We're a start-up, and a motorway operator has a crew waiting to try our first machines. We need a mobile robot with an arm for small road repairs, so that people spend less time kneeling beside traffic. It carries the crew's cones, runs cold sealant into cracks, and rolls down patches that the crew has filled with cold mix. Plan on 20 a year. It's a premium product: reliability comes before price, but we can't wait half a year for parts.

It travels in a van, so keep the base under 1 m wide and 1.5 m long, and the whole machine under 300 kg. It should do 2 m/s, climb 10° with its load, clear 40 mm debris, turn on the spot and move straight sideways out of a lane. It carries two stacks of our cones, 900 N in all. Their feet are 380 mm square, and the hollow inside is 240 mm wide at the foot, narrowing to 80 mm at 480 mm up. The nozzle must reach the road 600 mm clear of the body, ahead and to either side. The arm takes 12.5 kg, tool included, on an ISO 9409-1-50-4-M6 flange, because we'll want other tools later. Patches are up to 450 mm wide and need at least 500 N on them.

People walk around it all day. It must stop for anyone in its way, within 2 m from full speed on a level road, and the crew must be able to stop it at the machine or from a distance. It works in rain, road dust and heat up to 40 °C. Give us two hours of mixed work on a charge, and a battery that can be changed at the roadside.

# The design

## What the road asks

I budget 240 kg but size springs, wheels and brakes for 275 kg. With 900 N on the deck that is 367 kg, or 3,600 N.

- Climbing 10°: 3,600 × sin 10° × 0.16 m / 4 = 25 N·m per wheel, and about 4 more for rolling resistance at 3%.
- Normal wheel load: 900 N. On an uneven road, two wheels at opposite corners may carry nearly everything, so the legs are checked at 1,800 N each.
- Nozzle on the road: the flange stands 266 mm up.

## Moving sideways without tearing the patch

| Layout | Result |
|---|---|
| Skid steering | Turns by dragging its tyres over fresh sealant; can't move sideways |
| Two steered wheels | No sideways travel |
| Four driven, steered wheels | Turns on the spot and moves sideways; costs four steering drives |

I take the last, with a 540 mm track, 920 mm wheelbase and ±95° of steering. The tyre is centred under its steering axis. Turning it at rest takes about 0.8 × 900 × 0.128 / √8 = 33 N·m. At 1,800 N it takes 65, the drive's whole peak, so there the base must roll while it steers.

Each wheel has a direct hub motor, which leaves the space between the wheels free. Its wires leave through the hollow axle, and the steering axis is hollow too. The steering motor therefore stands beside that axis and drives it through 18 and 54 teeth.

A 12.7 mm bent steel leg carries each wheel. At 1,800 N and 106 mm, the section through its screw holes sees 108 MPa. The axle sees 75 MPa at its block. The block slides on two 16 mm posts in ball bushes 68 mm apart: 1,800 × 85 / 68 / 2 = 1,125 N on each, of 2,400 N. Springing gives 10 mm of bump and 5 mm of droop.

## Reaching the road past the bodywork

A gantry would need rails overhanging the body by 600 mm on three sides. A six-axis arm reaches over the edge and folds away. Buying a finished arm would be quicker. I build one around bought gears, motors and bearings so that it runs straight from the 48 V supply and its joints can be repaired singly. The price is more development and safety work.

The shoulder is 1,073 mm up; the links are 613 and 572 mm. With the tool pointing down, the tool axis reaches 1,097 mm from the arm's base axis, about 700 mm beyond the front.

The payload alone puts 12.5 × 9.81 × 1.305 = 160 N·m on J2 at full stretch; with the arm's own weight I estimate 303 N·m. A load centred 100 mm past a flange that points outward can stand 128 mm farther out, which adds 16 N·m to J2 and J3. At the required 600 mm, J2 bears about 240 N·m.

Three joint sizes cover six axes. Each has a 100:1 strain wave gear, a crossed roller bearing and a hollow shaft for the wires. The brake pin catches a star held by friction, so a stop at speed slips instead of breaking teeth. At a friction of 0.2 the large one holds 430 N·m at the joint; each joint's slip torque has to be measured.

## Pressing a patch without carrying ballast

Dead weight would cost 51 kg for 500 N. Instead, two electric rams lower a 520 mm drum, and springs borrow the base's weight. On a flush road each spring gives about 470 N: 2 × 470 × 110 / 183 = 565 N at the drum, plus its own weight. Raised, the drum clears the road by 65 mm.

## Axes: need against supply

| Axis | Need | Rated / peak |
|---|---|---|
| Wheel | 29 N·m | 32 / 70 |
| Steering | 33 N·m | 40 / 65 |
| J2, full stretch, load outward | 319 N·m | 280 / 330 |
| J3, full stretch, load outward | 156 N·m | 140 / 150 |
| J4, load centred 100 mm past the flange | 30 N·m, plus wrist weight | 52 / 55 |
| Each roller ram, on a 42 mm hump | 735 N | 750 |

J1 shares J2's joint; J5 and J6 share J4's. The gun's 40 mm piston gives 754 N at 6 bar. Its compressor stays on the base, off the wrist.

## Making twenty a year

| Pieces | Material | Process and what it asks |
|---|---|---|
| Chassis plate and its lugs | S355 | Laser-cut; tabs in notches place the lugs for welding |
| Rails, swing frame, drum | S235 tube | Sawn and welded; pivots drilled in line afterwards |
| Legs | S355 | Laser-cut and bent, 20 mm inside radius |
| Body covers, doors | 5052-H32, 1.9 mm | Laser-cut and bent; corner seams sealed afterwards |
| Deck, cone fins | 5052-H32 | Laser-cut; fins cross in slots, then are tacked |
| Yokes, axle blocks | 6061-T6 | Milled from block |
| Rims, hub covers, collars | 6061-T6 | Turned in two chuckings |
| Axles | 42CrMo4 | Turned, slotted, ground |
| Steering gears, rotor shafts | C45 | Turned; gears hobbed and hardened, shafts ground |
| Joint housings, elbow | A356 | Sand-cast, then bored; 140 a year suit simple patterns |
| Caps, compressor hood, gun holder | PA12 | Laser-sintered, no tooling |

Batteries, drives, scanners, computer, strain wave gears, motors and bearings are bought.

## Power, wires and stopping

A 48 V, 30 Ah pack lies in a drawer behind the left door. Four wires, two for power and two for data, run from joint to joint inside the arm. Air hose and camera cable run outside in a conduit, which limits how far the joints may really turn.

Two scanners on opposite corners, two stop buttons and a radio stop act on a safety relay. It cuts drive torque and drops four 36 N·m wheel brakes: 4 × 36 / 0.16 = 900 N, so 2.5 m/s ends in 1.3 m. When the arm dips below the scan plane, the same relay holds the base still.

Two filtered fans cool the bay: 80 m³/h carries off 300 W with an 11 K rise.

## Building and servicing it

Weld the frame; fit steering, legs and wheels, then roller and electronics. Roof frame, end covers and lid follow, then arm and tool while the sides are open. Side covers, battery, doors and deck come last.

A wheel unit comes off, once its leg cover is away, with four M8 screws, two cable ties and two plugs. For the battery, undo two door screws and two drawer screws, unplug it, slide it out to its stop, and pull the index plunger to free it.

## Verdict against the brief

| Target | Verdict |
|---|---|
| Base under 1 × 1.5 m | Met: 885 × 1,314 mm over antenna, brackets and scanner guards; moving the scanners outward will use some of the 186 mm left in length |
| Under 300 kg | To be weighed; budget 240, sized for 275 |
| 2 m/s, 10° | Met: 2.5 m/s; 29 of 32 N·m, 70 at peak; motor heat on a long climb to be tested |
| Turn on the spot, go sideways | Met: ±95° |
| 40 mm debris | Met: about 55 mm under the drum at full bump |
| Cones, 900 N | Fit met: holders 390 mm apart, 226 mm at the foot, 66 mm at the top; load to be tested |
| 600 mm reach | Met ahead and to the left: about 700 mm; to the right, to be tested, as the shoulder can meet a tall stack of cones. There too it must point ahead, with the upper arm swung over the top; whether the conduit has the slack must be tried |
| 12.5 kg, ISO flange | Flange met: four M6 on 50 mm. Load met at the required reach: 240 of 280 N·m; at full stretch J2 exceeds its lasting torque and J3 its peak, so the controller must limit the reach of a full load |
| 450 mm patch, 500 N | Met on a flush or raised patch: 520 mm drum, over 565 N; the springs press less in a hollow: about 370 N at 15 mm deep, so the rams must get more stroke |
| Stop within 2 m | Not met for anyone lying below the scan plane; otherwise to be tested; braking leaves 0.7 m, or 0.28 s, for reaction |
| Stop by hand and from a distance | Provided; to be tested |
| Rain, dust, 40 °C | To be tested |
| Two hours | To be tested; allows 720 W on average |
| Roadside battery change | Met, with two sizes of hex key; the pack weighs 14.5 kg |
| Reliability, price, delivery of parts | Reliability to be shown by an endurance run; not costed; delivery to be confirmed with the suppliers |

Weak spots, all still open:

- The gun delivers 138 ml from one filling, about 1.4 m of a 10 × 10 mm crack, and must be taken out to refill.
- The base can't drive while the nozzle is down, so long cracks are sealed in steps. Whether the crew can work with this and with so small a filling has to be asked.
- The drum beds cold mix in; at just over 1 N per mm of width it is no compactor. The tyres stand 412 mm apart, so they run over the edges of a 450 mm patch first; the track must grow from 540 to over 578 mm.
- The rams have 2% in hand on the highest hump, too little for an estimate; stronger ones must be chosen.
- Downhill at 10° the brakes need over 4 m; speed must be limited there. A tilt sensor must hold it to 1 m/s: 367 × 1² / 2 / (900 − 625) = 0.7 m, or 1 m if the brakes give a tenth less, plus reaction. The inertial unit won't do, as it reaches only the computer; how the safety relay is to read slope and speed has to be worked out.
- A stretched arm leans the base on its springs, so the computer must correct the nozzle by the camera. On a cross slope, reach must be limited against tipping. The same sensor must hold the arm to limits worked out from the weighed machine, with and without cones.
- The scanners look about 0.4 m above the road and miss anyone lying lower. They must move down until they see a person lying flat, and outward, or the tyres would strike them when steering; what the wheels hide there has to be worked out, and may cost more scanners.
- The satellite antenna sits below the cone holders' tops, so loaded cones mask part of the sky; it needs a taller mast.
- Full driving, arm and compressor loads add up to 61.7 A, just over the two 30 A main fuses. The computer must therefore keep the arm braked and the compressor off while the base drives, which leaves 4 × 12.3 = 49.2 A.

The model that follows doesn't yet have the lower scanners, the tilt sensor, the wider track, the stronger rams with more stroke or the taller mast. The lower scanners, both slope limits, the stopping tests and the trial of the reach to the right hold up its release to a crew.

design.py (build123d, millimetres) builds the pieces and their assembly, and ends with product, the parts list, where each made piece names the folder of its shop programs. Its other words: bodies: what moves as one, the first standing still; joins: how the copies of a body hold; joints: a tree, each at 0 in the pose drawn; stops: copies that meet at the end of a range; loops: pins that close a linkage; couples: gears, screws, belts and cables; followers: pushed along until they touch; rolls: how it runs on the floor; springs: their two ends; order: each copy with the way it comes from, and how far; show: about six seconds of the product at work; along: threaded on before the wire is fixed; carries: the load of its use; yearly: how many are made in a year; spec: the ratings, loads, sizes and flows of such a product; drives: what moves each axis; tools: tool points with their payload; harnesses: wires and cables with their ends, holds and runs, cut to length. Part 1 of 6:

FILE: design.py
"""Road-maintenance mobile manipulator: a four-wheel-steered base with a cone deck, a patching roller and a six-axis arm
that carries a sealant gun. Forward is +y, right is +x."""

import functools
import math
from collections import defaultdict
from contextlib import contextmanager
from dataclasses import dataclass, replace
from types import SimpleNamespace

from build123d import *


# ================================================================ sizes

LEAD = 0.5  # lead-in chamfer
SLIP = 0.05  # play of a pilot or a bonded seat
TIGHT = 0.05  # interference of a press fit between reamed or ground faces
BEARING_FIT, SEAT_FIT = 0.012, 0.02  # k6 ground journal, N7 seat in steel: only the ring that turns under its load is pressed
WARM_SEAT_FIT = 0.035  # R7 seat in aluminium, tight up to 80 C
CLOSE = 0.02  # play of a bearing's other ring, and of a pilot that centres a gear
PITCH = {2.5: 0.45, 3: 0.5, 4: 0.7, 5: 0.8, 6: 1, 8: 1.25, 10: 1.5, 12: 1.75, 16: 1.5}  # M16 is the fine thread of glands and sockets
TAP_DRILL = {2.5: 2.05, 3: 2.5, 4: 3.3, 5: 4.2, 6: 5, 8: 6.8, 10: 8.5, 12: 10.2, 16: 14.5}
CLEAR = {2.5: 2.9, 3: 3.4, 4: 4.5, 5: 5.5, 6: 6.6, 8: 9, 10: 11}
CAP_HEAD = {2.5: (4.5, 2), 3: (5.5, 2.5), 4: (7, 3), 5: (8.5, 4), 6: (10, 5), 8: (13, 6), 10: (16, 8)}  # ISO 4762: head, key
BUTTON_HEAD = {3: (5.7, 2), 4: (7.6, 2.5), 5: (9.5, 3), 6: (10.5, 4)}  # ISO 7380: head, key
SUNK_HEAD = 2.24  # ISO 10642: head over thread
SIDES = (-1, 1)
QUARTERS = [(-1, -1), (1, -1), (-1, 1), (1, 1)]


def four(x, y):
    return [(sx * x, sy * y) for sx, sy in QUARTERS]


# ---- arm
ARM_Y, ARM_Z = 237, 892
POSE = (-24.5, 47.5, -73, 46, 2, 23)
SHOULDER_HEIGHT, UPPER_ARM, FOREARM, WRIST_OFFSET, FLANGE_REACH = 181, 613, 572, 174, 117
UPPER_ARM_OFFSET, FOREARM_OFFSET = 176, 39  # beside J1
UPPER_TUBE, FORE_TUBE, TUBE_WALL, TUBE_LAP = 101.6, 82.55, 2.5, 22
TUBE_SEAT, LAP_WALL, GLUE_GAP, LINK_PIN = TUBE_LAP + 1, 2, 0.15, (5, 6)  # the tubes' bored ends, and the pins that clock the collars in them
JOINT_GAP = 1  # between a housing and the next port
BAND = 1.2  # sealing band over the screw ring
CAP_LEAN, CAP_HEIGHT, CAP_WALL, CAP_EDGE = 10, 18, 2.5, 12
CAP_GASKET, CAP_GAP = 3, 2  # closed-cell foam, squeezed by a third
CAP_SCREWS, CAP_THREAD, CAP_FLOOR = (6, 12, 16, 25), 4, 1.5  # M3 lengths, how far they enter their posts, and a head's least height over the rim
BLEND = 3  # where a port leaves its barrel
WEB = 7  # wall between gear and motor, as wide as the rotor bearings
LIP, END_FLOAT = 1.5, 0.2  # the shoulder that takes the wave generator's thrust, and the play at the other
PLATE, STANDOFF, CAP_POST, BOARD, PEG = 4, 12, 6, 1.6, 3.25  # stack above the motor
STAR, STAR_LIFT, STAR_SEAT, STAR_TEETH = 1.9, 0.6, 7.8, 6  # brake star
FRICTION_WASHER, CLUTCH_DISH, CLIP, CLIP_GROOVE = 0.91, 0.3, 0.7, (0.8, 0.5)  # its slip clutch, and the dish left in its fitted spring
ROTOR_SEAL = 3.175  # section of the lip seal between rotor shaft and cable tube
GEAR_PIN, GEAR_PIN_SEAT, BUSH_FLANGE = (3, 8), 5, 0.8
SOLENOID, SOLENOID_EARS, LEAD_HOLE = (12, 14, 8), 9, 9
ELBOW_PORT = 77  # elbow axis to the face of its forearm port
FOOT_D, FOOT_FLANGE, FOOT_CIRCLE = 190, 14, 170
PIN_SLOT = (11, 8.03, 11)  # length, width, depth: one dowel stands in a hole, the other in this radial slot
TOOL_FACE, TOOL_RECESS, TOOL_CIRCLE = 63, 31.5, 50  # ISO 9409-1-50-4-M6
TOOL_PLATE, SENSOR, SENSOR_WEB, FLANGE_SEAL = 14, 14, 6, (7, 11)  # from the tool face inward


@dataclass(frozen=True)
class JointSize:
    """One size of arm joint. z runs from the output face to the cap, and the port points along +x."""

    name: str
    barrel: float
    port: float
    port_z: float  # output face to the port's axis
    port_x: float  # joint axis to the port's face
    seam: float  # middle of the cap's slanted seam
    cap_screws: int
    spigot: float  # from here on
    spigot_length: float
    radial: tuple  # screw ring under the band: count, thread, length
    frame: int  # of the strain wave gear
    gear: float  # outside of circular spline and output bearing
    gear_circle: float
    gear_screw: tuple  # thread, length
    spline_width: float
    cup: float
    cup_length: float
    boss: float  # of the flexspline
    boss_bore: float
    boss_circle: float
    boss_screw: tuple
    floor: float  # of the output flange
    roller_width: float  # crossed roller bearing
    tube: tuple  # cable tube: diameter, wall
    bearing: tuple  # rotor bearings: bore, outside
    motor: tuple  # outside, air gap, bore
    stack: float
    winding: float
    room: float  # bore under the cap
    post_circle: float
    notch: float  # the board's edge on the port's side
    motor_torque: float
    amps: float  # in each phase at the rated torque; more for moments
    clutch: tuple  # disc spring of the brake's slip clutch: thickness, free height, and newtons as fitted
    torque: tuple  # rated, peak
    speed: float
    grams: tuple  # spline, flexspline, wave generator, output bearing, stator, rotor, rotor bearing

    shoulder = property(lambda j: j.roller_width + j.cup_length)
    stack_z = property(lambda j: j.shoulder + WEB + 0.5 + (j.winding - j.stack) / 2)
    plate_z = property(lambda j: j.shoulder + WEB + j.winding + 1.5)
    plate_top = property(lambda j: j.plate_z + PLATE)
    rear_bearing_z = property(lambda j: j.plate_top - 1 - END_FLOAT - WEB)
    board_z = property(lambda j: j.plate_top + STANDOFF)
    cap_seat = property(lambda j: j.board_z + BOARD + CAP_POST)
    star_z = property(lambda j: j.plate_top + STAR_LIFT + FRICTION_WASHER)
    spring_z = property(lambda j: j.star_z + STAR + FRICTION_WASHER)
    clip_z = property(lambda j: j.spring_z + j.clutch[0] + CLUTCH_DISH)
    shaft_start = property(lambda j: j.shoulder - 1 - j.spline_width)
    shaft_end = property(lambda j: j.plate_top + STAR_LIFT + STAR_SEAT)
    stub = property(lambda j: j.bearing[0] - 3)
    code_disc = property(lambda j: round(j.tube[0] + 15))
    magnet_ring = property(lambda j: j.bearing[0] + 10)
    spigot_end = property(lambda j: -JOINT_GAP - j.spigot_length)
    groove = property(lambda j: j.port - 2 * BAND)
    pocket = property(lambda j: j.spigot - 6)
    pocket_floor = property(lambda j: j.motor[0] / 2 + 3)
    tie_side = property(lambda j: j.pocket // 3)
    star_radius = property(lambda j: j.bearing[0] / 2 + 9)
    lead_hole = property(lambda j: (round(math.sqrt((j.motor[0] / 2 - 5) ** 2 - 15**2)), 15))


LARGE = JointSize(
    "Large", barrel=140, port=132, port_z=82, port_x=93, seam=141, cap_screws=6, spigot=122, spigot_length=14, radial=(8, 4, 12),
    frame=32, gear=112, gear_circle=100, gear_screw=(5, 65), spline_width=14, cup=81.3, cup_length=44,
    boss=54, boss_bore=26, boss_circle=40, boss_screw=(8, 40), floor=9, roller_width=22.5, tube=(22.225, 1),
    bearing=(40, 52), motor=(115, 87, 72), stack=25, winding=38, room=131, post_circle=123, notch=40,
    motor_torque=4.3, amps=14, clutch=(0.8, 1.9, 490), torque=(280, 330), speed=120, grams=(445, 178, 267, 1200, 920, 367, 32))
MEDIUM = JointSize(
    "Medium", barrel=118, port=110, port_z=72, port_x=78, seam=122, cap_screws=4, spigot=100, spigot_length=14, radial=(8, 4, 12),
    frame=25, gear=85, gear_circle=75, gear_screw=(4, 55), spline_width=10, cup=63.5, cup_length=37,
    boss=42, boss_bore=20, boss_circle=30, boss_screw=(6, 35), floor=9, roller_width=18.5, tube=(15.875, 1),
    bearing=(30, 42), motor=(85, 63, 51), stack=23, winding=34, room=108, post_circle=100, notch=30,
    motor_torque=2.4, amps=10, clutch=(0.65, 1.6, 300), torque=(140, 150), speed=180, grams=(210, 84, 126, 580, 464, 191, 26))
SMALL = JointSize(
    "Small", barrel=90, port=86, port_z=62, port_x=57, seam=102, cap_screws=3, spigot=77, spigot_length=9, radial=(6, 3, 10),
    frame=20, gear=70, gear_circle=62, gear_screw=(3, 50), spline_width=7.5, cup=50.8, cup_length=33.5,
    boss=33, boss_bore=16, boss_circle=24, boss_screw=(5, 30), floor=7, roller_width=16.5, tube=(12.7, 0.9),
    bearing=(25, 37), motor=(70, 51, 40), stack=10, winding=20, room=83, post_circle=76, notch=20,
    motor_torque=0.75, amps=5, clutch=(0.5, 1.3, 140), torque=(52, 55), speed=180, grams=(130, 56, 84, 350, 193, 72, 22))
WRIST_2 = replace(SMALL, name="Wrist 2", port_x=WRIST_OFFSET - FOREARM_OFFSET - SMALL.port_z - JOINT_GAP)  # a longer port
FOREARM_ROOT = replace(SMALL, name="Forearm root", spigot=74, spigot_length=14, radial=(12, 4, 12))  # a slim port for J3's torque
JOINT_SIZES = (LARGE, MEDIUM, SMALL)
PORT_SIZES = (*JOINT_SIZES, FOREARM_ROOT)
BOARD_PLUGS = {  # families of the bus and motor sockets, their distance, and the axis socket's radius and angle
    LARGE: (("VH", "MR30"), 17.5, 38, 180), MEDIUM: (("VH", "VH"), 16, 32, 180), SMALL: (("Nano-Fit", "Nano-Fit"), 14, 25, 270)}
COLLAR = {  # its tube, its length outside it, and the side on which it is pinned
    LARGE: (UPPER_TUBE, 20, 0), MEDIUM: (UPPER_TUBE, 8, 0), FOREARM_ROOT: (FORE_TUBE, 5, 0), SMALL: (FORE_TUBE, 5, 180)}
UPPER_TUBE_LENGTH = UPPER_ARM - LARGE.port_x - MEDIUM.port_x - 2 * JOINT_GAP - COLLAR[LARGE][1] - COLLAR[MEDIUM][1]
FORE_TUBE_LENGTH = FOREARM - ELBOW_PORT - SMALL.port_x - 2 * JOINT_GAP - COLLAR[FOREARM_ROOT][1] - COLLAR[SMALL][1]
ELBOW_Z = FOREARM_OFFSET + MEDIUM.port_z - UPPER_ARM_OFFSET  # forearm axis, from J3's output face
FOOT_HEIGHT = SHOULDER_HEIGHT - LARGE.port_z
TOOL_Z = SMALL.port_z - FLANGE_REACH  # tool face, from J6's output face
SENSOR_Z = TOOL_Z + TOOL_PLATE

# ---- body
HALF_LENGTH, HALF_WIDTH, NOSE, CORNER_Y = 624, 348, 168, 515  # at the crease
ROOF_X, ROOF_Y, ROOF_Z, CREASE_Z, SILL_Z, SKIRT_Z = 302, 400, 645, 520, 416, 396
WAIST_X, WAIST_FLAT, WAIST_END = 333, 120, 229
WAIST_Z = CREASE_Z + (HALF_WIDTH - WAIST_X) * (ROOF_Z - CREASE_Z) / (HALF_WIDTH - ROOF_X)
COVER, COVER_FLANGE, COVER_SEAM, PANEL = 1.9, 32, 1.2, 2.28
SHEET, PLATE_5, PLATE_6, PLATE_10, PLATE_13 = 3.04, 4.76, 6.35, 9.53, 12.7  # stock thicknesses
CHASSIS_Z = 420
BAY_Z, LID_TOP = CHASSIS_Z + PLATE_5, ROOF_Z + PLATE_5
RAIL, RAIL_WALL, LONG_RAIL_WALL, RAIL_X, CROSS_Y, END_Y = 25.4, 1.6, 3, 150, 370, 545  # frame tubes
POST_X, BEAM_YS = 215, (-340, -160, 135, 340)
BEAM_Z, PILLARS = ROOF_Z - PLATE_10 - RAIL / 2, [(s * POST_X, y) for y in BEAM_YS for s in SIDES]
END_SCREWS = [(x, 17 - ROOF_Y) for x in (-272, 0, 272)]
SIDE_SCREWS = [(ROOF_X - 17, y) for y in (-330, -110, 110, 330)]
NOSE_SCREWS, NOSE_PAD = [(x, 24 - HALF_LENGTH) for x in (-115, 115)], (85, 19, 14)  # a pad's width, and its reach outward and inward from its screw
LID_INSET, LID_TONGUE = 7, (114, 84, 15)
FAN, FAN_DEPTH, FAN_SCREWS, FAN_AT, FILTER_FRAME, OUTLETS = 80, 25, four(35.75, 35.75), (70, 470), 6, [(0, -445), (282, -133)]
LUG_Z, SIDE_LUG_Y, DOOR_LUG_Y, LUG_TAB = 440, 458, 108, 10
HATCH_Y, HATCH_Z, HATCH_SCREWS, HATCH_CABLES = 350, 460, [(-52, 0), (52, 0)], [(34, 6), (14, -5)]
BRACKET_YS, BRACKET_Z = (SIDE_LUG_Y - 28, SIDE_LUG_Y + 28), 499

# ---- rear panel: across, and up the slope from the crease
PANEL_OUTLINE = [(s * x, v) for s in (1, -1) for x, v in ((158, 21), (279, 244), (112, 244), (78, 227))[::s]]
PANEL_WINDOW = [(-130, 58), (130, 58), (168, 72), (226, 186), (200, 212), (-200, 212), (-226, 186), (-168, 72)]
PANEL_SCREWS = [(s * x, v) for x, v in ((150, 35), (257, 231), (123, 231)) for s in SIDES]
BUTTON_PITCH, BUTTON_ROW = 37, 87
BUTTONS = ["Mode selector", "Green button", "Blue button", "Orange button", "Green button", "Green button", "Key switch", "Blanking plug", "Blanking plug"]
PANEL_PARTS = [  # piece, thread, place
    *((piece, 16, ((k - 4) * BUTTON_PITCH, BUTTON_ROW)) for k, piece in enumerate(BUTTONS)),
    ("Network port", 22, (-170, 177)), ("Network port", 22, (-113, 177)), ("Data port", 22, (-143, 129)), ("Data port", 22, (-86, 129)),
    ("Service port", 22, (115, 177)), ("Charging socket", 22, (86, 129)), ("Battery display", 22, (146, 129)),
    *(("Status lamp", 8, (152 + 23 * k, 177)) for k in range(3)),
]
PANEL_PITCH, PANEL_DEPTH = {8: 0.75, 16: 1, 22: 1.5}, 26
DOME_V, DOME_D, DOME_STEM, DOME_RISE, STOP_AT = 162, 104, 72, 34, (272, 564)  # the stops' x and z

# ---- wheels and steering; x is outward from the steering axis
TRACK, WHEELBASE, TYRE_D, TYRE_W, RIM_D, TREAD_BLOCKS = 540, 920, 320, 128, 200, 30
AXLE_Z, STEERING_LOCK, SPRING_TRAVEL, SPRING_DROOP = TYRE_D / 2, 95, 10, 5
TYRE_SEAT, RIM_FLANGE, RIM_EDGE, RIM_RING_FLOOR = 57, 212, 63, 59
MAGNET_D, HUB_COVER_D, HUB_CIRCLE, HUB_IN, HUB_OUT, MOTOR_Z = 172, 192, 182, -22, 50, (2, 42)
TYRE_BORE, BEAD_SQUEEZE, RIM_LEAD = 194, 2, 195  # the free tyre's bore, what each flange takes off its width, and the rim's tapered end
WHEEL_FLOAT = 0.4  # between the outer bearing and the axle's shoulder
WHEEL_BEARING, AXLE_END, DISC_Z, DISC_CIRCLE = (30, 47, 9), 26, 66.5, 28
AXLE_COLLAR, AXLE_BORE, WIRE_SLOT, WIRE_SLOT_Z = 38, 10, (26, 11), -6
STATOR_SEAT, STATOR_KEY, STATOR_KEY_DEPTH, STATOR_KEY_Z = 36, (22, 10, 8), 5, 27  # DIN 6885 A
BRAKE_CIRCLE, BRAKE_FLANGE, BRAKE_SCREWS, HUB_HOLE = 111, (-33, -30), four(22, 10.5), 14
LEG_W, LEG_X, LEG_TOP, LEG_KNEE = 84, -85, 354, 301
YOKE_T, YOKE_W, YOKE_Z, BLOCK_W, BLOCK_Z = 30, 99, (240, 285), 92, (85, 190)  # the block's length sets its bushes apart
POST_D, POST_Y, POST_SEAT, BALL_BUSH, SPRING_WASHER = 16, 30, 15, (26, 36), 2
POST_LENGTH = YOKE_Z[0] + POST_SEAT - BLOCK_Z[0] + SPRING_DROOP
YOKE_SCREWS = [(s * 13, z) for s in SIDES for z in (254, 275)]
LEG_COVER_X, LEG_COVER_Z, LEG_COVER, LEG_COVER_SCREWS = -130, 105, 1.52, [(-77, 248), (-77, 277)]
PAD, PAD_RIVETS = 3, [(-78, 208), (-96, 208)]
SPRING_D, SPRING_WIRE, SPRING_COILS, SPRING_FREE = 26, 4, 6, 54.5  # a pair bears 530 N as fitted, a corner's unladen weight
SPRING_FITTED = YOKE_Z[0] - BLOCK_Z[1] - SPRING_WASHER
BUFFER_D, BUFFER_H = 25, YOKE_Z[0] - BLOCK_Z[1] - SPRING_TRAVEL  # stops the axle block before the coils close
SLEW, SLEW_CIRCLES, LEG_CIRCLE = (55, 120, 15), (65, 105), 78  # steering bearing
SLEW_SEAT, SEAT_PILOT, SEAT_CIRCLE = 12, 92, 112
HUB_D, HUB_BORE, SOCKET_FACE, SOCKET_MOUTH = 100, 42, 1.5, 12  # steering hub, its spot face, and the height of the socket on it
SOCKET_Z, SOCKET_TAIL = LEG_TOP + 12, (HUB_D - HUB_BORE) / 2 - SOCKET_FACE
BRAKE_SOCKET_MOUTH, BRAKE_SOCKET_TAIL = 11, 26
SLEW_Z = CHASSIS_Z - SLEW_SEAT - SLEW[2]
MODULE, GEAR_TEETH, PINION_TEETH, BACKLASH, GEAR_Z = 2, 54, 18, 0.1, (430, 442)
PINION_Z, KEY, KEYWAY = (429, 443, 452), 5, 9.3  # teeth and hub; DIN 6885 keyway
GEAR_CENTRES = MODULE * (GEAR_TEETH + PINION_TEETH) / 2
BRIDGE_TOP, BRIDGE_FEET, GEARMOTOR_CIRCLE, GEARMOTOR_SHAFT = 458, (58, 19), 52, 14

# ---- roller; y and z in the swing frame are square to its arms and along them
SWING_PIVOT, SWING_SLOPE, SWING_X, SWING_TUBE, SWING_LENGTH, SWING_CROSS = (125, 369), 40, 309, 28.575, 375, 275
SWING_INSIDE = SWING_X - SWING_TUBE / 2
DRUM_D, DRUM_LENGTH, DRUM_WALL, DRUM_AT, DRUM_BEARING = 152.4, 520, 3, (15, 392), (20, 47, 18)
DRUM_PILOT, DRUM_FLANGE, DRUM_CIRCLE = 54, (74, 5), 65
DRUM_SHIM, DRUM_FLOAT = 2, 0.5  # at each end; the shims are picked from 0 to 4 to suit the weldments
PIVOT_PIN, PIVOT_BUSH, HANGER_TAB, ARM_BOSS = (12, 35), (16, 32), 24, 15.875
ROCKER_PIVOT, ROCKER_TIE, ROCKER_STOP, ROCKER_SPRING = 130, 172, 216, 240
ROCKER_TRAVEL, ROCKER_ON_ROAD = 17, 5  # a flush road leaves travel for a hump of 42
ROLLER_SPRING_D, ROLLER_SPRING_WIRE, ROLLER_SPRING_COILS, ROLLER_SPRING_FREE = 32, 4.5, 10, 117
SPRING_BOLT_D, SPRING_BOLT, SPRING_CUP = 12, 120, 4
TAB_SLOT, SEAT_FLANGE = 15, 2.5  # the spring's lower seat rocks on a spherical washer in the tab's slot
BALL_WASHER, BALL_TIP, BALL_DOME = (13, 24, 4.6), 14, 3.5  # DIN 6319 C
SEAT_RISE = SEAT_FLANGE + BALL_WASHER[2] - BALL_DOME * (TAB_SLOT - BALL_TIP) / (BALL_WASHER[1] - BALL_TIP)
SPRING_SPIGOT = ROLLER_SPRING_D - 2 * ROLLER_SPRING_WIRE - 1
ROLLER_SPRING_FITTED = SPRING_BOLT - PLATE_6 - SEAT_RISE - SPRING_CUP
RAM_X, RAM_AT, RAM_LENGTH, RAM_EYE = 220, (56, 281), 175, 20
RAM_IN, RAM_OUT = -10, 60  # the stroke's ends: they lift the drum 65 above the road, and would set it 15 below
HANGER_FACE = SWING_X - PIVOT_PIN[1] / 2

# ---- deck and superstructure
DECK, DECK_Y, DECK_SPACER, DECK_GAP = (840, 405), -172, 30, 6
DECK_FRAME_Z = LID_TOP + DECK_SPACER + PLATE_6
DECK_Z = DECK_FRAME_Z + PLATE_10 + DECK_GAP
DECK_TOP = DECK_Z + PLATE_10
DECK_FEET, DECK_SCREWS, DECK_HOLES = four(245, 140), [*four(298, 183), (0, -92), (0, 92)], four(210, 183)
HOLDER_X, HOLDER_HEIGHT, HOLDER_BASE, HOLDER_TOP = 195, 460, 226, 66
TACK_AT, TACK_R = 54, 7  # on both sides of each fin's foot, from the holder's middle
HANDLE_X, HANDLE_SPAN = 404, 93.5
STOP_RAIL, STOP_RAIL_Y, STOP_RAIL_SCREWS = (540, 44.45, 88.9), 100, (-180, -60, 60, 180)
PEDESTAL_BOLTS, COLUMN, RISER, RISER_D, CABLE_WAY = four(66, 102), 101.6, 42, 186, 50
WASHER, THICK_WASHER = 1.6, 4
PEDESTAL_HEAD, PEDESTAL_BORE = 12, 82  # the head as it is faced after welding
COLUMN_LENGTH = ARM_Z - RISER - PEDESTAL_HEAD - PLATE_13 - LID_TOP
HOOD, HOOD_AT, HOOD_EARS = (168, 315, 177), (179, 165), [(-62, -7), (60, -7), (-92, 205)]
HOOD_RIB = (96, 72, 8)  # on its back: width at the root and at the crest, and height
COMPRESSOR_AT, COMPRESSOR_FEET = (179, 290), four(48, 70)
VALVE_AT, VALVE_FEET, VALVE_XS = (-205, 200), [(-40, 20), (40, 20)], (-42, 8)
LID_CABLES = [(215, 185), (-125, 165)]  # to compressor and valve
MAST_AT, MAST_Z, MAST_TOP, MAST_D, MAST_PAD, ANTENNA_D = (-373, -510), 480, 848, 22, 13, 140
POST_AT, POST_HEIGHT = (374, 550), 168
SCANNER_BEND, SCANNER_Z, SCANNER_GUARD = -548, (390, 489), 72

# ---- electronics bay
BATTERY, BATTERY_X, DRAWER, GUIDE = (380, 184, 122), -105, 1.52, 5  # low enough to slide out through the waist door
DRAWER_ENDS, DRAWER_FRONT, DRAWER_WALL, DRAWER_FLANGE, DRAWER_TRAVEL, GUIDE_Y = (-212, 197), (-219, 60, 70), 40, 108, 320, 72
CHANNEL, CHANNEL_X, CHANNEL_SCREWS, PLUNGER_AT = (400, 111.5, 50), -15, [(x, 91) for x in (-180, 0, 180)], (175, 25)
BATTERY_PAD, PLUNGER_PIN = 4, 6  # the pad holds the pack off the slotted wall, so that the pin can pass right through
BASE_BOARD, BASE_BOARD_AT, BASE_BOARD_POSTS = (200, 130), (0, -265), [*four(94, 59), (0, -59), (0, 59)]
MEGA_FIT_PEGS = [(s * 8.02, -2.32) for s in (-1, 1)]  # of a Molex 76829-0004, from its middle
CORNERS = dict(zip(("rear left", "rear right", "front left", "front right"), QUARTERS))
DRIVE_BUS = ("+24V_LOGIC", "+24V_BRAKES", "STO_1", "CAN_H", "GND", "GND", "STO_2", "CAN_L")
FIELD_SELECT = ("DRIVE_FIELD", "WORK_FIELD")  # one is high while the other is low
BASE_SOCKETS = {  # J1 onward: kind, place on the board, and the net of each pin; arm, converter and contacts each have a series of their own
    **{f"inlet {k}": ("XT60", (-86, y), ("GND", "+48V")) for k, y in ((1, 22), (2, -22))},
    **{f"{name} drive": ("XT60", (-38, 22 * k - 44), ("GND", f"+48V_{k + 1}")) for k, name in enumerate(CORNERS)},
    "arm": ("Mini-Fit 2x2", (-36, 48), ("+48V_ARM", "+48V_ARM", "GND", "GND")),
    "rear bus": ("Micro-Fit 2x4", (-18, -11), DRIVE_BUS),
    "front bus": ("Micro-Fit 2x4", (-18, 11), DRIVE_BUS),
    "converter": ("Mega-Fit 2x2", (15, 53), ("+24V", "+24V", "GND", "GND")),
    "safety": ("Micro-Fit 2x5", (36, 52), ("+24V_AUX", "GND", "STO_1", "STO_2", "REAR_FIELD_1", "REAR_FIELD_2", "FRONT_FIELD_1", "FRONT_FIELD_2", *FIELD_SELECT)),
    "contacts": ("upright VH 4", (30, 16), ("+24V_HOLD", "+24V_RELAY", "+24V_BRAKES", "+24V_SAFE")),
    "computer": ("Micro-Fit 2x2", (56, 52), ("+24V_LOGIC", "GND", "CAN_H", "CAN_L")),
    "compressor": ("Mini-Fit 2x1", (76, 52), ("+48V_AIR", "AIR")),
    "right ram": ("Micro-Fit 2x1", (90, 19), ("RAM_A", "RAM_B")),
    "left ram": ("Micro-Fit 2x1", (90, 4), ("RAM_A", "RAM_B")),
    "valve": ("Micro-Fit 2x1", (90, -11), ("+24V_SAFE", "VALVE")),
    "router": ("Micro-Fit 2x1", (90, -26), ("+24V_AUX", "GND")),
    "rear scanner": ("Micro-Fit 2x3", (90, -41), ("+24V_AUX", "REAR_FIELD_1", "GND", "REAR_FIELD_2", *FIELD_SELECT)),
    "front scanner": ("Micro-Fit 2x3", (72, -26), ("+24V_AUX", "FRONT_FIELD_1", "GND", "FRONT_FIELD_2", *FIELD_SELECT)),
    "front lights": ("Micro-Fit 2x2", (70, -54), ("+24V_AUX", "LIGHTS", "+24V_LOGIC", "GND")),
    "rear lights": ("Micro-Fit 2x1", (50, -54), ("+24V_AUX", "LIGHTS")),
    "lamps": ("Micro-Fit 2x3", (24, -54), ("+24V_AUX", "GND", "DISPLAY", "LAMP_1", "LAMP_2", "LAMP_3")),
    "keys": ("Micro-Fit 2x4", (-16, -54), (*(f"KEY_{k}" for k in range(1, 6)), None, None, "GND")),
}
RESISTOR_SIZE, RESISTOR_AT, RESISTOR_EARS, HEAT_SHIELD = (220, 80, 40), (0, -245), four(117, 28), (260, 130, 1.52)
RAM_CABLES, RESISTOR_WIRES = [(-275, -150), (172, -170)], [(-212, RESISTOR_AT[1] + y) for y in (20, -20, 0)]  # its two leads, and its thermal switch's
SOCKETS = {  # each mouth: width, height, depth
    "ferrule": (6, 6, 2), "SB50": (36, 16.5, 2), "XT60": (16, 8.7, 2), "RJ45": (14, 13.5, 2), "USB-A": (16.5, 8.5, 2), "USB-C": (12.5, 7, 2), "SMA": (8.5, 8.5, 2), "Nano-Fit 1x4": (11.5, 4.5, 6),
    **{f"Mini-Fit 2x{n}": (4.2 * n + 1.7, 10.1, 9) for n in range(1, 6)}, **{f"Micro-Fit 2x{n}": (3 * n + 1.4, 7.4, 6) for n in range(1, 6)},
}
UNITS = {  # place, size, and the sockets in its top
    "Battery": ((BATTERY_X, -BATTERY_PAD / 2), BATTERY, {"out": ("SB50", -80, -60)}),
    "Power switch": ((-275, -240), (90, 130, 70), {"in": ("SB50", -10, 45), "aux": ("Mini-Fit 2x1", 25, 25), "out 1": ("XT60", 25, 7), "out 2": ("XT60", 25, -11),
                                                  "coil": ("Micro-Fit 2x2", 25, -30), "key": ("Micro-Fit 2x1", 25, -48), "charge": ("Mini-Fit 2x1", -15, -45),
                                                  "+48V": ("ferrule", -20, -5), "CHOPPER": ("ferrule", -20, -15)}),
    "Converter": ((-110, -157), (110, 56, 40), {"in": ("Mini-Fit 2x1", -40, 0), "out": ("Mini-Fit 2x2", 40, 0)}),
    "Safety relay": ((55, -150), (110, 45, 55), {"coil": ("Micro-Fit 2x2", -46, -10), "heat": ("Micro-Fit 2x1", -46, 5), "contacts": ("Mini-Fit 2x2", -30, 0),
                                                 "board": ("Micro-Fit 2x5", -8, 0), "arm": ("Micro-Fit 2x4", 15, 0), "stops": ("Micro-Fit 2x2", 35, 0),
                                                 "reset": ("Micro-Fit 2x1", 48, -12), "aerial": ("SMA", 47, 13)}),
    "Computer": ((220, 0), (170, 180, 65), {"in": ("Micro-Fit 2x2", -65, -70), "net": ("RJ45", 65, -70), **{f"usb {k}": ("USB-A", -50 + 22 * k, -40) for k in range(6)}}),
    "Router": ((280, -240), (90, 120, 40), {"in": ("Micro-Fit 2x1", -30, 45), "aerial": ("SMA", -30, -45), **{f"net {k}": ("RJ45", 20, 50 - 20 * k) for k in range(6)}}),
    "Satellite receiver": ((-160, -275), (60, 70, 30), {"usb": ("USB-C", 0, 22), "aerial": ("SMA", 0, -22)}),
    "Inertial unit": ((160, -255), (45, 45, 22), {"usb": ("USB-C", 0, 8)}),
    "Arm controller": ((0, ARM_Y), (451, 150, 130), {"in": ("Mini-Fit 2x2", 130, -50), "stop": ("Micro-Fit 2x4", 160, -50), "net": ("RJ45", 190, -50), "arm": ("Mini-Fit 2x2", 0, 0)}),
    "Motor drive": ((100, 445), (130, 100, 36), {"in": ("XT60", -45, 0), "bus in": ("Micro-Fit 2x4", -22, -28), "bus on": ("Micro-Fit 2x4", -22, 28),
                                                 "steer": ("Mini-Fit 2x4", 0, 0), "wheel": ("Mini-Fit 2x5", 42, 0), "brake": ("Micro-Fit 2x1", 42, 26)}),
}

# ---- tool and conduit
ADAPTER_D, ADAPTER_H, HOLDER_SCREWS = 82, 16, four(11.5, 32)
GUN_AT, GUN_SLOPE, GUN_BARREL, GUN_LENGTH, GUN_COLLAR, GUN_STROKE = (50, -88), 45, 44, 200, (34, 70), 110
GUIDE_COLLAR = (GUN_LENGTH - 20, GUN_LENGTH - 4)
CAMERA_TURN, CAMERA_R, CAMERA_Z, CAMERA_TILT, CAMERA_KNEE = 80, 106, 64, 24, (54, 44)
GROMMET, HATCH_GROMMET, LEAD_THROUGH, RAM_LEAD = 20, 10, 6, 5
CONDUIT, CONDUIT_STAND = 25, 34
STRAP_BUCKLE, STRAP_END = 55, 135  # round the tube from the conduit's eye
SLEEVE = (56, 36, 140)  # the conduit's wear sleeve: diameter, and from and to above its holder, of which it is drawn a part

# ================================================================ features

UP = (Align.CENTER, Align.CENTER, Align.MIN)
FLIP = Rot(180, 0, 0)
PIECES, SHAPES, FEATURES = {}, {}, []


def listed(entry, sizes):
    """Enters make_<piece> in the parts list, once for each size. Its solid keeps the features it was built from."""

    def enter(make):
        stem = make.__name__.removeprefix("make_").replace("_", " ")
        names = {(size,): f"{size.name} {stem}" for size in sizes} or {(): stem.capitalize()}

        @functools.cache
        def build(*size):
            FEATURES.append(SimpleNamespace(holes=[], threads=[], grooves=[]))
            solid = make(*size)
            solid.features, solid.entry, solid.title = FEATURES.pop(), PIECES[names[size]], names[size]
            if solid.features.threads:
                solid.entry["threads"] = solid.features.threads
            return solid

        for size, name in names.items():
            PIECES[name] = {key: value(*size) if callable(value) else value for key, value in entry.items()}
            if "bought" not in entry:
                PIECES[name]["folder"] = name.lower().replace(" ", "_")
            SHAPES[name] = functools.partial(build, *size)
        return build

    return enter


def made(material, finish, sizes=(), **words):
    return listed(dict(material=material, finish=finish, **words), sizes)


def bought(name, material, finish, grams, sizes=(), **words):
    return listed(dict(bought=name, material=material, finish=finish, grams=grams, **words), sizes)


def spot(at, out, across=None):
    """A place on a face, with its z pointing out of the material."""
    return Location(Plane(at, x_dir=across, z_dir=out))


def point(frame, x=0, y=0, z=0):
    return [round(v, 3) for v in (frame * Pos(x, y, z)).position]


def way(frame, x=0, y=0, z=0):
    return [round(v, 6) for v in ((frame * Pos(x, y, z)).position - frame.position).normalized()]


def circle_of(count, diameter, z=0, start=0, down=False):
    return [Rot(0, 0, start + 360 * k / count) * Pos(diameter / 2, 0, z) * (FLIP if down else Pos()) for k in range(count)]


def around(count, diameter, z, start=0):
    return [Rot(0, 0, start + 360 * k / count) * Pos(diameter / 2, 0, z) * Rot(0, 90, 0) for k in range(count)]


def on_level(points, z, down=False):
    return [Pos(x, y, z) * (FLIP if down else Pos()) for x, y in points]


def within(frame, places):
    return [frame * place for place in places]


def thread(place, d, length, male=False, pitch=None):
    FEATURES[-1].threads.append({"male": male, "d": d, "pitch": pitch or PITCH[d], "from": point(place), "to": point(place, z=-length)})


def revolved(points, places=(Pos(),), mode=Mode.ADD):
    """A body of revolution through (radius, z), at each place."""
    solid = Solid.revolve(Face(Wire.make_polygon([(r, 0, z) for r, z in points])), 360, Axis.Z)
    add([solid.moved(place) for place in places], mode=mode)


def disc(d, z0, z1, places=(Pos(),), bore=0, mode=Mode.ADD):
    revolved([(bore / 2, z0), (d / 2, z0), (d / 2, z1), (bore / 2, z1)], places, mode)


def bore(d, z0, z1, places=(Pos(),)):
    disc(d, z0, z1, places, mode=Mode.SUBTRACT)


def block(xs, ys, zs, places=(Pos(),), mode=Mode.ADD):
    solid = Solid.make_box(xs[1] - xs[0], ys[1] - ys[0], zs[1] - zs[0], Plane((xs[0], ys[0], zs[0])))
    add([solid.moved(place) for place in places], mode=mode)


def turned(z0, outside, inside=0, lead=LEAD):
    """A stepped round body from z0 upward. A step is (diameter, up to z), a taper (from, to diameter, up to z), and a cove
    has its radius as a fourth size. A plain bore is its diameter. Every square outer edge gets the lead-in."""

    def chain(steps):
        z, corners = z0, []
        for step in steps:
            d0, d1, z1, cove = (step[0], *step, 0) if len(step) == 2 else (*step, 0)[:4]
            corners += [(d0 / 2, z, 0)] * (not corners or corners[-1][0] != d0 / 2) + [(d1 / 2, z1, cove)]
            z = z1
        return corners

    corners = chain(outside) + chain(inside if isinstance(inside, list) else [(inside, chain(outside)[-1][1])])[::-1]
    profile = []
    for before, (r, z, cove), after in zip(corners[-1:] + corners, corners, corners[1:] + corners[:1]):
        come, go = Vector(r - before[0], z - before[1]), Vector(after[0] - r, after[1] - z)
        size = min(lead, 0.4 * come.length, 0.4 * go.length)
        if r and size and come.normalized().cross(go.normalized()).Z > 0.999:
            profile += [(r + v.X, z + v.Y, 0) for v in (come.normalized() * -size, go.normalized() * size)]
        else:
            profile.append((r, z, cove))
    with BuildSketch(Plane.XZ) as section:
        with BuildLine():
            for a, b in zip(profile, profile[1:] + profile[:1]):
                RadiusArc(a[:2], b[:2], b[2]) if b[2] else Line(a[:2], b[:2])
        make_face()
    revolve(section.sketch, Axis.Z)
    FEATURES[-1].profile = profile


def groove(d, top, width, depth):
    """A retaining ring's groove in a turned diameter."""
    disc(d + 1, top - width, top, bore=d - 2 * depth, mode=Mode.SUBTRACT)
    FEATURES[-1].grooves.append((d, top, width, depth))


def drill(places, d, depth, blind=False, sink=0, ream=False, flat=False):
    """Drilled or reamed holes; a blind one ends in the drill's point unless it is flat."""
    mouth = [(sink / 2 + 0.5, 0.5), (d / 2, (d - sink) / 2)] if sink else [(d / 2, 0)]
    tip = 0.3 * d if blind and not flat else 0
    revolved([(0, mouth[0][1]), *mouth, (d / 2, -depth), (0, -depth - tip)], places, Mode.SUBTRACT)
    FEATURES[-1].holes += [SimpleNamespace(place=p, d=d, depth=depth, blind=blind or flat, sink=sink, ream=ream, flat=flat, tap=0) for p in places]


def tap(places, m, depth, blind=True):
    """Tapped holes; a blind one is drilled three pitches deeper."""
    core, deep = TAP_DRILL[m], depth + 3 * PITCH[m] * blind
    end = [(core / 2, -depth), (core / 2, -deep), (0, -deep - 0.3 * core)] if blind else [(0, -depth)]
    revolved([(0, 0), (m / 2, 0), (m / 2, -depth), *end], places, Mode.SUBTRACT)
    for place in places:
        thread(place, m, depth)
        FEATURES[-1].holes.append(SimpleNamespace(place=place, d=core, depth=deep, blind=blind, sink=0, ream=False, flat=False, tap=m, pitch=PITCH[m], tap_depth=depth))


def holes(points, d):
    """Round holes in the sketch."""
    with Locations(*points):
        Circle(d / 2, mode=Mode.SUBTRACT)


def outline(points, radius=0, mode=Mode.ADD):
    face = Face(Wire.make_polygon(points))
    face = face if face.normal_at().Z > 0 else Face(Wire.make_polygon(points[::-1]))
    add(face.fillet_2d(radius, face.vertices()) if radius else face, mode=mode)


def plate(sketch, thickness):
    """A flat blank, standing on z = 0."""
    extrude(sketch.sketch, thickness, dir=(0, 0, 1))
    FEATURES[-1].blank, FEATURES[-1].thickness = sketch.sketch.face(), thickness


def tube(length, wall, d=0, w=0, h=0):
    """A length of round or box section along z; without a wall, of bar."""
    with BuildSketch() as section:
        if d:
            Circle(d / 2)
            if wall:
                Circle(d / 2 - wall, mode=Mode.SUBTRACT)
        else:
            RectangleRounded(w, h, 2 * wall)
            RectangleRounded(w - 2 * wall, h - 2 * wall, wall, mode=Mode.SUBTRACT)
    extrude(section.sketch, length)
    FEATURES[-1].section = dict(type="tube" if wall else "round", d=d, wall=wall) if d else dict(type="box", w=w, h=h, wall=wall, r=2 * wall)
    FEATURES[-1].length = length


def folded(thickness, radius, facets, cuts=(), seam=0):
    """Bent sheet. Each facet lists the corners of its outer face, anticlockwise from outside, and hangs by a bend on the first
    facet before it that shares an edge; free edges stand back by the seam. The cuts are bodies that pierce the facets."""
    facets = [[Vector(p) for p in corners] for corners in facets]
    rims = [list(zip(f, f[1:] + f[:1])) for f in facets]
    normals = [sum((a.cross(b) for a, b in rim), Vector()).normalized() for rim in rims]
    setback, bends = defaultdict(lambda: seam), []
    for child in range(1, len(facets)):
        shared = [(parent, i, k) for parent in range(child) for i, (a, b) in enumerate(rims[parent]) for k, edge in enumerate(rims[child]) if edge == (b, a)]
        parent, i, k = shared[0]
        along = (rims[parent][i][1] - rims[parent][i][0]).normalized()
        angle = math.atan2(normals[parent].cross(normals[child]).dot(along), normals[parent].dot(normals[child]))
        setback[parent, i] = setback[child, k] = back = (radius + thickness * (angle > 0)) * math.tan(abs(angle) / 2)
        bends.append(SimpleNamespace(parent=parent, child=child, edges=(i, k), along=along, angle=math.degrees(angle), setback=back))
    trimmed = []
    for n, rim in enumerate(rims):
        inward = [normals[n].cross(b - a).normalized() for a, b in rim]
        trimmed.append([])
        for i, corner in enumerate(facets[n]):
            u, v, a, b = inward[i - 1], inward[i], setback[n, (i - 1) % len(rim)], setback[n, i]
            trimmed[n].append(corner + (u * (a - b * u.dot(v)) + v * (b - a * u.dot(v))) / (1 - u.dot(v) ** 2))
    faces = [Face(Wire.make_polygon(corners)) for corners in trimmed]
    faces = [face.cut(*cuts).faces()[0] for face in faces] if cuts else faces
    solids = [Solid.extrude(face, normal * -thickness) for face, normal in zip(faces, normals)]
    for bend in bends:
        (i, k), out = bend.edges, normals[bend.parent]
        first, others = trimmed[bend.parent][i], (trimmed[bend.parent] * 2)[i + 1 : i + 2] + (trimmed[bend.child] * 2)[k : k + 2]
        own, far, near = [(p - first).dot(bend.along) for p in others]
        bend.start, bend.end = first + bend.along * (max(0, near) + seam), first + bend.along * (min(own, far) - seam)
        section = Face(Wire.make_polygon([bend.start, bend.end, bend.end - out * thickness, bend.start - out * thickness]))
        axis = Axis(bend.start - out * (radius + thickness), bend.along) if bend.angle > 0 else Axis(bend.start + out * radius, -bend.along)
        solids.append(Solid.revolve(section, abs(bend.angle), axis))
    add(solids[0].fuse(*solids[1:], tol=1e-4))
    vars(FEATURES[-1]).update(faces=faces, normals=normals, bends=bends, thickness=thickness, radius=radius)


def strip(path, y0, y1):
    """Facets of a strip that runs through (x, z), with its outer face to the left."""
    return [[(a[0], y0, a[1]), (b[0], y0, b[1]), (b[0], y1, b[1]), (a[0], y1, a[1])] for a, b in zip(path, path[1:])]


def pins(places, d):
    return [Solid.make_cylinder(d / 2, 2, Plane(place * Pos(0, 0, -1))) for place in places]


def race(d0, d1, width, outer, rollers=False):
    """One ring of a rolling bearing."""
    mid, half, edge = (d0 + d1) / 4, width / 2, 0.4
    skin, gap, rise = (d1 / 2, 0.15, -edge) if outer else (d0 / 2, -0.15, edge)
    row = 0.28 * width if rollers else (d1 - d0) / 10
    revolved([(skin + rise, 0), (skin, edge), (skin, width - edge), (skin + rise, width), (mid + gap, width),
              (mid + gap, half + row), (mid + gap + row, half), (mid + gap, half - row), (mid + gap, 0)])


def hexagon(flats, z0, z1, mode=Mode.ADD):
    with BuildSketch(Plane.XY.offset(z0)) as section:
        RegularPolygon(flats / 2, 6, major_radius=False, rotation=30)
    extrude(section.sketch, z1 - z0, mode=mode)


# ================================================================ screws


def make_screw(standard, m, length):
    with BuildPart() as screw:
        shank = [(m / 2, 0.1 * m - length), (0.4 * m, -length), (0, -length)]
        if standard == "ISO4762":
            (head, key), top = CAP_HEAD[m], m
            revolved([(0, top), (0.45 * head, top), (head / 2, 0.9 * top), (head / 2, 0), (m / 2, 0), *shank])
        elif standard == "ISO7380":
            (head, key), top = BUTTON_HEAD[m], 0.55 * m
            revolved([(0, top), (0.26 * head, top), (0.43 * head, 0.55 * top), (head / 2, 0), (m / 2, 0), *shank])
        elif standard == "ISO10642":
            key, top = round(1.25 * m) / 2, 0
            revolved([(0, 0), (SUNK_HEAD * m / 2, 0), (m / 2, (1 - SUNK_HEAD) * m / 2), *shank])
        else:
            key, top = m / 2, 0
            revolved([(0, 0), (m / 2, 0), *shank])
        hexagon(key, top - 0.45 * m, top, Mode.SUBTRACT)
    return screw.part


def screw(m, length, kind="Cap"):
    standard = {"Cap": "ISO4762", "Button": "ISO7380", "Countersunk": "ISO10642", "Set": "ISO4026"}[kind]
    name = f"{kind} screw M{m}x{length}"
    PIECES[name] = {"bought": f"{standard} M{m}x{length}"}
    SHAPES[name] = functools.partial(make_screw, standard, m, length)
    return name


ALUMINIUM, SHEET_ALUMINIUM, CASTING, STEEL, TUBE_STEEL = "aluminium 6061-T6", "aluminium 5052-H32", "aluminium A356", "structural steel S355", "mild steel S235"
BLACK, RED, ARM_GREY, CAP_BLUE = "#26292d paint", "#9c2428 paint", "#74777c paint", "#6fa8d6 plastic"
BLACK_ANODISED = "#1f2124 anodised aluminium"

# ================================================================ frame


def turned_round(points):
    return [*points, *((-x, -y) for x, y in points)]


def shifted(points, at):
    return [(x + at[0], y + at[1]) for x, y in points]


def corner_of(sx, sy):
    return Pos(sx * TRACK / 2, sy * WHEELBASE / 2) * Rot(0, 0, 90 - 90 * sx)


def gearmotor_of(sx, sy):
    return Pos(sx * TRACK / 2, sy * (WHEELBASE / 2 - GEAR_CENTRES), BRIDGE_TOP) * Rot(0, 0, 90 - 90 * sx)


def seat_screws(z):
    return circle_of(6, SEAT_CIRCLE, z, 30)


def unit_places(name):
    x, y = UNITS[name][0]
    if name == "Motor drive":
        return [Pos(sx * x, sy * y, BAY_Z) * Rot(0, 0, 90 - 90 * sx) for sx, sy in QUARTERS]
    return [Pos(x, y, BAY_Z + (GUIDE + DRAWER) * (name == "Battery"))]


def unit_ears(name, z=2):
    length, width, _ = UNITS[name][1]
    return on_level(four(length / 2 + 7, 45) if length > 300 else [(0, s * (width / 2 + 7)) for s in SIDES], z)


BOLTED_UNITS = [name for name in UNITS if name != "Battery"]
DRAWER_SCREWS, GUIDE_SCREWS = [(DRAWER_ENDS[0] + 8, s * GUIDE_Y) for s in SIDES], four(170, GUIDE_Y)
CHANNELS = [Pos(BATTERY_X + CHANNEL_X, 0, BAY_Z) * Rot(0, 0, turn) for turn in (0, 180)]
FANS = [spot((s * FAN_AT[0], HALF_LENGTH, FAN_AT[1]), (0, 1, 0), (-s, 0, 0)) for s in SIDES]


@made(STEEL, BLACK)
def make_chassis_plate():
    inset = COVER + 0.6
    quarter = [(WAIST_X - inset, WAIST_FLAT), (HALF_WIDTH - inset, WAIST_END), (HALF_WIDTH - inset, CORNER_Y - 3), (NOSE - 1, HALF_LENGTH - 5)]
    with BuildPart() as chassis:
        with BuildSketch() as shape:
            outline(turned_round([(x, -y) for x, y in quarter[::-1]] + quarter), 4)
            holes(four(TRACK / 2, WHEELBASE / 2), SEAT_PILOT)
            holes(RAM_CABLES + RESISTOR_WIRES, HATCH_GROMMET)
            holes(OUTLETS, 62)
            holes(PILLARS, CLEAR[8])
            with Locations(*four(HALF_WIDTH - COVER, SIDE_LUG_Y), *four(WAIST_X - COVER, DOOR_LUG_Y)):
                Rectangle(2 * PLATE_5 + 0.3, LUG_TAB + 0.3, mode=Mode.SUBTRACT)
            with Locations(*((s * (HANGER_FACE - PLATE_10 / 2), SWING_PIVOT[0]) for s in SIDES)):
                Rectangle(PLATE_10 + 0.3, HANGER_TAB + 0.3, mode=Mode.SUBTRACT)
        plate(shape, PLATE_5)
        top = lambda places: on_level([(p.position.X, p.position.Y) for p in places], PLATE_5)
        drill(top(p for q in QUARTERS for p in within(corner_of(*q), seat_screws(0))), CLEAR[6], PLATE_5)
        tap(on_level(turned_round(NOSE_SCREWS) + shifted(DRAWER_SCREWS, (BATTERY_X, 0)), PLATE_5), 5, PLATE_5, blind=False)
        small = shifted(GUIDE_SCREWS, (BATTERY_X, 0)) + shifted(RESISTOR_EARS, RESISTOR_AT) + [p for at in OUTLETS for p in shifted(FAN_SCREWS, at)]
        tap(on_level(small, PLATE_5) + top(p for at in CHANNELS for p in within(at, on_level(CHANNEL_SCREWS, 0))), 4, PLATE_5, blind=False)
        tap(top(p for q in QUARTERS for p in within(gearmotor_of(*q), on_level(four(*BRIDGE_FEET), 0))), 5, PLATE_5, blind=False)
        tap(top(p for name in BOLTED_UNITS for place in unit_places(name) for p in within(place, unit_ears(name))), 4, PLATE_5, blind=False)
        tap(on_level(shifted(BASE_BOARD_POSTS, BASE_BOARD_AT), PLATE_5), 3, PLATE_5, blind=False)
    return chassis.part

def frame_tube(length, wall=RAIL_WALL):
    with BuildPart() as member:
        tube(length, wall, w=RAIL, h=RAIL)
    return member.part


FRAME_TUBES = {"Long rail": 2 * CROSS_Y - RAIL, "Cross rail": 640, "Short rail": END_Y - CROSS_Y - RAIL, "End rail": 460, "Roof beam": 2 * POST_X - 28}


@made(TUBE_STEEL, BLACK)
def make_long_rail():
    return frame_tube(FRAME_TUBES["Long rail"], LONG_RAIL_WALL)


@made(TUBE_STEEL, BLACK)
def make_cross_rail():
    length = FRAME_TUBES["Cross rail"]
    with BuildPart() as rail:
        tube(length, RAIL_WALL, w=RAIL, h=RAIL)
        drill([spot((0, RAIL / 2, length / 2 + s * (TRACK / 2 - BRIDGE_FEET[0])), (0, 1, 0)) for s in SIDES], 9, RAIL_WALL)  # room for the tips of the motor bridges' screws
    return rail.part


@made(TUBE_STEEL, BLACK)
def make_short_rail():
    return frame_tube(FRAME_TUBES["Short rail"])


@made(TUBE_STEEL, BLACK)
def make_end_rail():
    return frame_tube(FRAME_TUBES["End rail"])


@made(ALUMINIUM, "aluminium")
def make_pillar():
    height = ROOF_Z - PLATE_10 - BAY_Z
    with BuildPart() as pillar:
        tube(height, 0, d=25.4)
        tap([Pos(0, 0, height), FLIP], 8, 22)
    return pillar.part


@made(TUBE_STEEL, BLACK)
def make_roof_beam():
    return frame_tube(FRAME_TUBES["Roof beam"])


@made(STEEL, BLACK)
def make_roof_frame():
    with BuildPart() as frame:
        with BuildSketch() as shape:
            RectangleRounded(2 * (ROOF_X - COVER_FLANGE - 4), 2 * (ROOF_Y - COVER_FLANGE - 4), 10)
            for x, y, w, h in ((0, -250, 450, 140), (0, -12.5, 450, 255), (-165, ARM_Y, 140, 165), (165, ARM_Y, 140, 165)):
                with Locations((x, y)):
                    RectangleRounded(w, h, 12, mode=Mode.SUBTRACT)
            holes([(0, ARM_Y)], CABLE_WAY)
        plate(shape, PLATE_10)
        drill(on_level(PILLARS, PLATE_10), CLEAR[8], PLATE_10, sink=SUNK_HEAD * 8 + 0.4)
        tap(on_level(shifted(PEDESTAL_BOLTS, (0, ARM_Y)) + shifted(DECK_FEET, (0, DECK_Y)), PLATE_10), 8, PLATE_10, blind=False)
    return frame.part


@made(STEEL, BLACK)
def make_corner_lug():
    """Takes the side cover, and through it the mast, post or scanner bracket."""
    foot, high = BAY_Z - LUG_Z, BRACKET_Z - LUG_Z
    with BuildPart() as lug:
        with BuildSketch() as shape:
            outline([(-38, foot), (38, foot), (38, high + 10), (-38, high + 10)], 2)
            with Locations((0, foot)):
                Rectangle(LUG_TAB, 9)
        plate(shape, PLATE_5)
        tap(on_level([(0, 0), *((y - SIDE_LUG_Y, high) for y in BRACKET_YS)], PLATE_5), 5, PLATE_5, blind=False)
    return lug.part


@made(STEEL, BLACK)
def make_door_lug():
    with BuildPart() as lug:
        with BuildSketch() as shape:
            outline([(-11.5, BAY_Z - LUG_Z), (11.5, BAY_Z - LUG_Z), (10, 0), (-10, 0)])
            Circle(10)
            with Locations((0, BAY_Z - LUG_Z)):
                Rectangle(LUG_TAB, 9)  # stands in a notch of the chassis plate
        plate(shape, PLATE_5)
        tap([Pos(0, 0, PLATE_5)], 5, PLATE_5, blind=False)
    return lug.part


# ================================================================ covers and panel

SLOPE = Pos(0, -HALF_LENGTH, CREASE_Z) * Rot(math.degrees(math.atan2(ROOF_Z - CREASE_Z, HALF_LENGTH - ROOF_Y)), 0, 0)
PANEL_FACE = SLOPE * Pos(0, 0, PANEL)
DOME = Pos(point(PANEL_FACE, y=DOME_V))
STEM_FOOT = DOME.inverse() * PANEL_FACE * Pos(0, DOME_V)


def on_side(y, z, x=HALF_WIDTH):
    """A place on the right side, with its x forward and its y up."""
    return spot((x, y, z), (1, 0, 0), (0, 1, 0))


def corner_facet(s):
    return [Vector(s * NOSE, -HALF_LENGTH, CREASE_Z), Vector(s * HALF_WIDTH, -CORNER_Y, CREASE_Z), Vector(s * ROOF_X, -ROOF_Y, ROOF_Z)]


def stop_of(s):
    nose, side, roof = corner_facet(s)
    at = nose + (roof - nose) * ((STOP_AT[1] - CREASE_Z) / (ROOF_Z - CREASE_Z))
    return spot(at + (side - nose) * ((STOP_AT[0] - s * at.X) / (HALF_WIDTH - NOSE)), (side - nose).cross(roof - nose) * s, (side - nose) * s)


def light_of(s):
    nose, side, _ = corner_facet(s)
    return spot(nose + (side - nose) * 0.47 - Vector(0, 0, 19), (side - nose).cross(Vector(0, 0, s)), (side - nose) * s)


def side_nuts():
    return [place for s in SIDES for place in within(on_side(s * HATCH_Y, HATCH_Z), on_level(HATCH_SCREWS, 0))]


def end_cover(cuts):
    chin, tuck, lip = CHASSIS_Z - COVER, 40 - HALF_LENGTH, COVER_FLANGE - ROOF_Y
    across = lambda a, b: [(-a[0], *a[1:]), a, b, (-b[0], *b[1:])]
    crease, roof, under = (NOSE, -HALF_LENGTH, CREASE_Z), (ROOF_X, -ROOF_Y, ROOF_Z), (NOSE, -HALF_LENGTH, chin)
    facets = [across(crease, roof), across(roof, (ROOF_X - COVER_FLANGE, lip, ROOF_Z)), across(under, crease), across((NOSE - 20, tuck, chin), under)]
    for s in SIDES:
        nose, side, _ = corner_facet(s)
        facets += [corner_facet(s)[::s], [(nose.X, nose.Y, chin), (side.X, side.Y, SILL_Z), side, nose][::s]]
    with BuildPart() as cover:
        folded(COVER, 3, facets, [*cuts, *pins(on_level(END_SCREWS, ROOF_Z), 6.4), *pins(on_level(NOSE_SCREWS, chin), 6.5), *pins(map(light_of, SIDES), 6)], COVER_SEAM)
    return cover.part


@made(SHEET_ALUMINIUM, BLACK)
def make_rear_cover():
    window = Face(Wire.make_polygon(PANEL_WINDOW))
    window = Solid.extrude(window.fillet_2d(8, window.vertices()), (0, 0, 2)).moved(SLOPE * Pos(0, 0, -1))
    return end_cover([window, *pins(within(SLOPE, on_level(PANEL_SCREWS, 0)), 6.4), *pins(map(stop_of, SIDES), 22.3)])


@made(SHEET_ALUMINIUM, BLACK)
def make_front_cover():
    fans = within(Rot(0, 0, 180), FANS)
    return end_cover(pins(fans, FAN - 8) + pins([p for at in fans for p in within(at, on_level(FAN_SCREWS, 0))], CLEAR[4]))


@made(SHEET_ALUMINIUM, BLACK)
def make_nose_pad():
    w, outward, inward = NOSE_PAD
    with BuildPart() as pad:
        with BuildSketch() as shape:
            outline([(-w / 2, -outward), (w / 2, -outward), (w / 2, inward), (-w / 2, inward)], 2)
        plate(shape, PLATE_10)
        drill([Pos(0, 0, PLATE_10)], CLEAR[5], PLATE_10)
    return pad.part


@bought("axial fan 80 x 80 x 25, 24 V 7 W, 110 m3/h, IP55, with four M4 nuts", "PBT", "black plastic", 110)
def make_bay_fan():
    with BuildPart() as fan:
        with BuildSketch():
            RectangleRounded(FAN, FAN, 3)
            Circle(FAN / 2 - 2, mode=Mode.SUBTRACT)
            Circle(17)
        extrude(amount=-FAN_DEPTH)
        block((15, FAN / 2 - 2), (-8, 8), (-0.6, 0.6), [place * Rot(50, 0, 0) for place in circle_of(7, 0, -FAN_DEPTH / 2)])
        tap(on_level(FAN_SCREWS, 0), 4, 10)
    return fan.part


@bought("louvred fan filter 80, IP55, with mat and gasket", "ABS", "black plastic", 35)
def make_air_filter():
    with BuildPart() as louvre:
        with BuildSketch():
            RectangleRounded(FAN + 4, FAN + 4, 5)
            holes(FAN_SCREWS, CLEAR[4])
            with GridLocations(0, 9, 1, 7):
                RectangleRounded(62, 7, 1, mode=Mode.SUBTRACT)
        extrude(amount=FILTER_FRAME)
    return louvre.part


@made(SHEET_ALUMINIUM, BLACK)
def make_side_cover():
    half = [(WAIST_X, WAIST_FLAT, WAIST_Z), (HALF_WIDTH, WAIST_END, CREASE_Z), (HALF_WIDTH, CORNER_Y, CREASE_Z), (ROOF_X, ROOF_Y, ROOF_Z)]
    both = lambda points: [(x, -y, z) for x, y, z in points[::-1]] + points
    facets = [both(half), both([half[3], (ROOF_X - COVER_FLANGE, ROOF_Y - COVER_FLANGE, ROOF_Z)])]
    sill = [(HALF_WIDTH, WAIST_END, SILL_Z), (HALF_WIDTH, CORNER_Y, SILL_Z)]
    for s in SIDES:
        for facet in ([*sill, half[2], half[1]], [(WAIST_X, WAIST_END, SKIRT_Z), (WAIST_X, CORNER_Y - 10, SKIRT_Z), *sill[::-1]]):
            facets.append([(x, s * y, z) for x, y, z in facet][::s])
    windows = [Solid.make_box(84, 28, 2, Plane(on_side(s * HATCH_Y, HATCH_Z) * Pos(-42, -14, -1))) for s in SIDES]
    into_lugs = [place for s in SIDES for place in (on_side(s * SIDE_LUG_Y, LUG_Z), *bracket_screws(s, 0))]
    with BuildPart() as cover:
        folded(COVER, 3, facets, [*windows, *pins([*on_level(SIDE_SCREWS, ROOF_Z), *side_nuts(), *into_lugs], 6.4)], COVER_SEAM)
    return cover.part


@made(SHEET_ALUMINIUM, BLACK)
def make_waist_door():
    edge = lambda s: [(WAIST_X, s * WAIST_FLAT, SKIRT_Z), (WAIST_X, s * WAIST_FLAT, WAIST_Z)]
    wings = [[edge(s)[0], (HALF_WIDTH, s * WAIST_END, SILL_Z), (HALF_WIDTH, s * WAIST_END, CREASE_Z), edge(s)[1]][::s] for s in SIDES]
    with BuildPart() as door:
        folded(COVER, 3, [edge(1) + edge(-1)[::-1], *wings], pins([on_side(s * DOOR_LUG_Y, LUG_Z, WAIST_X) for s in SIDES], 6), COVER_SEAM)
    return door.part
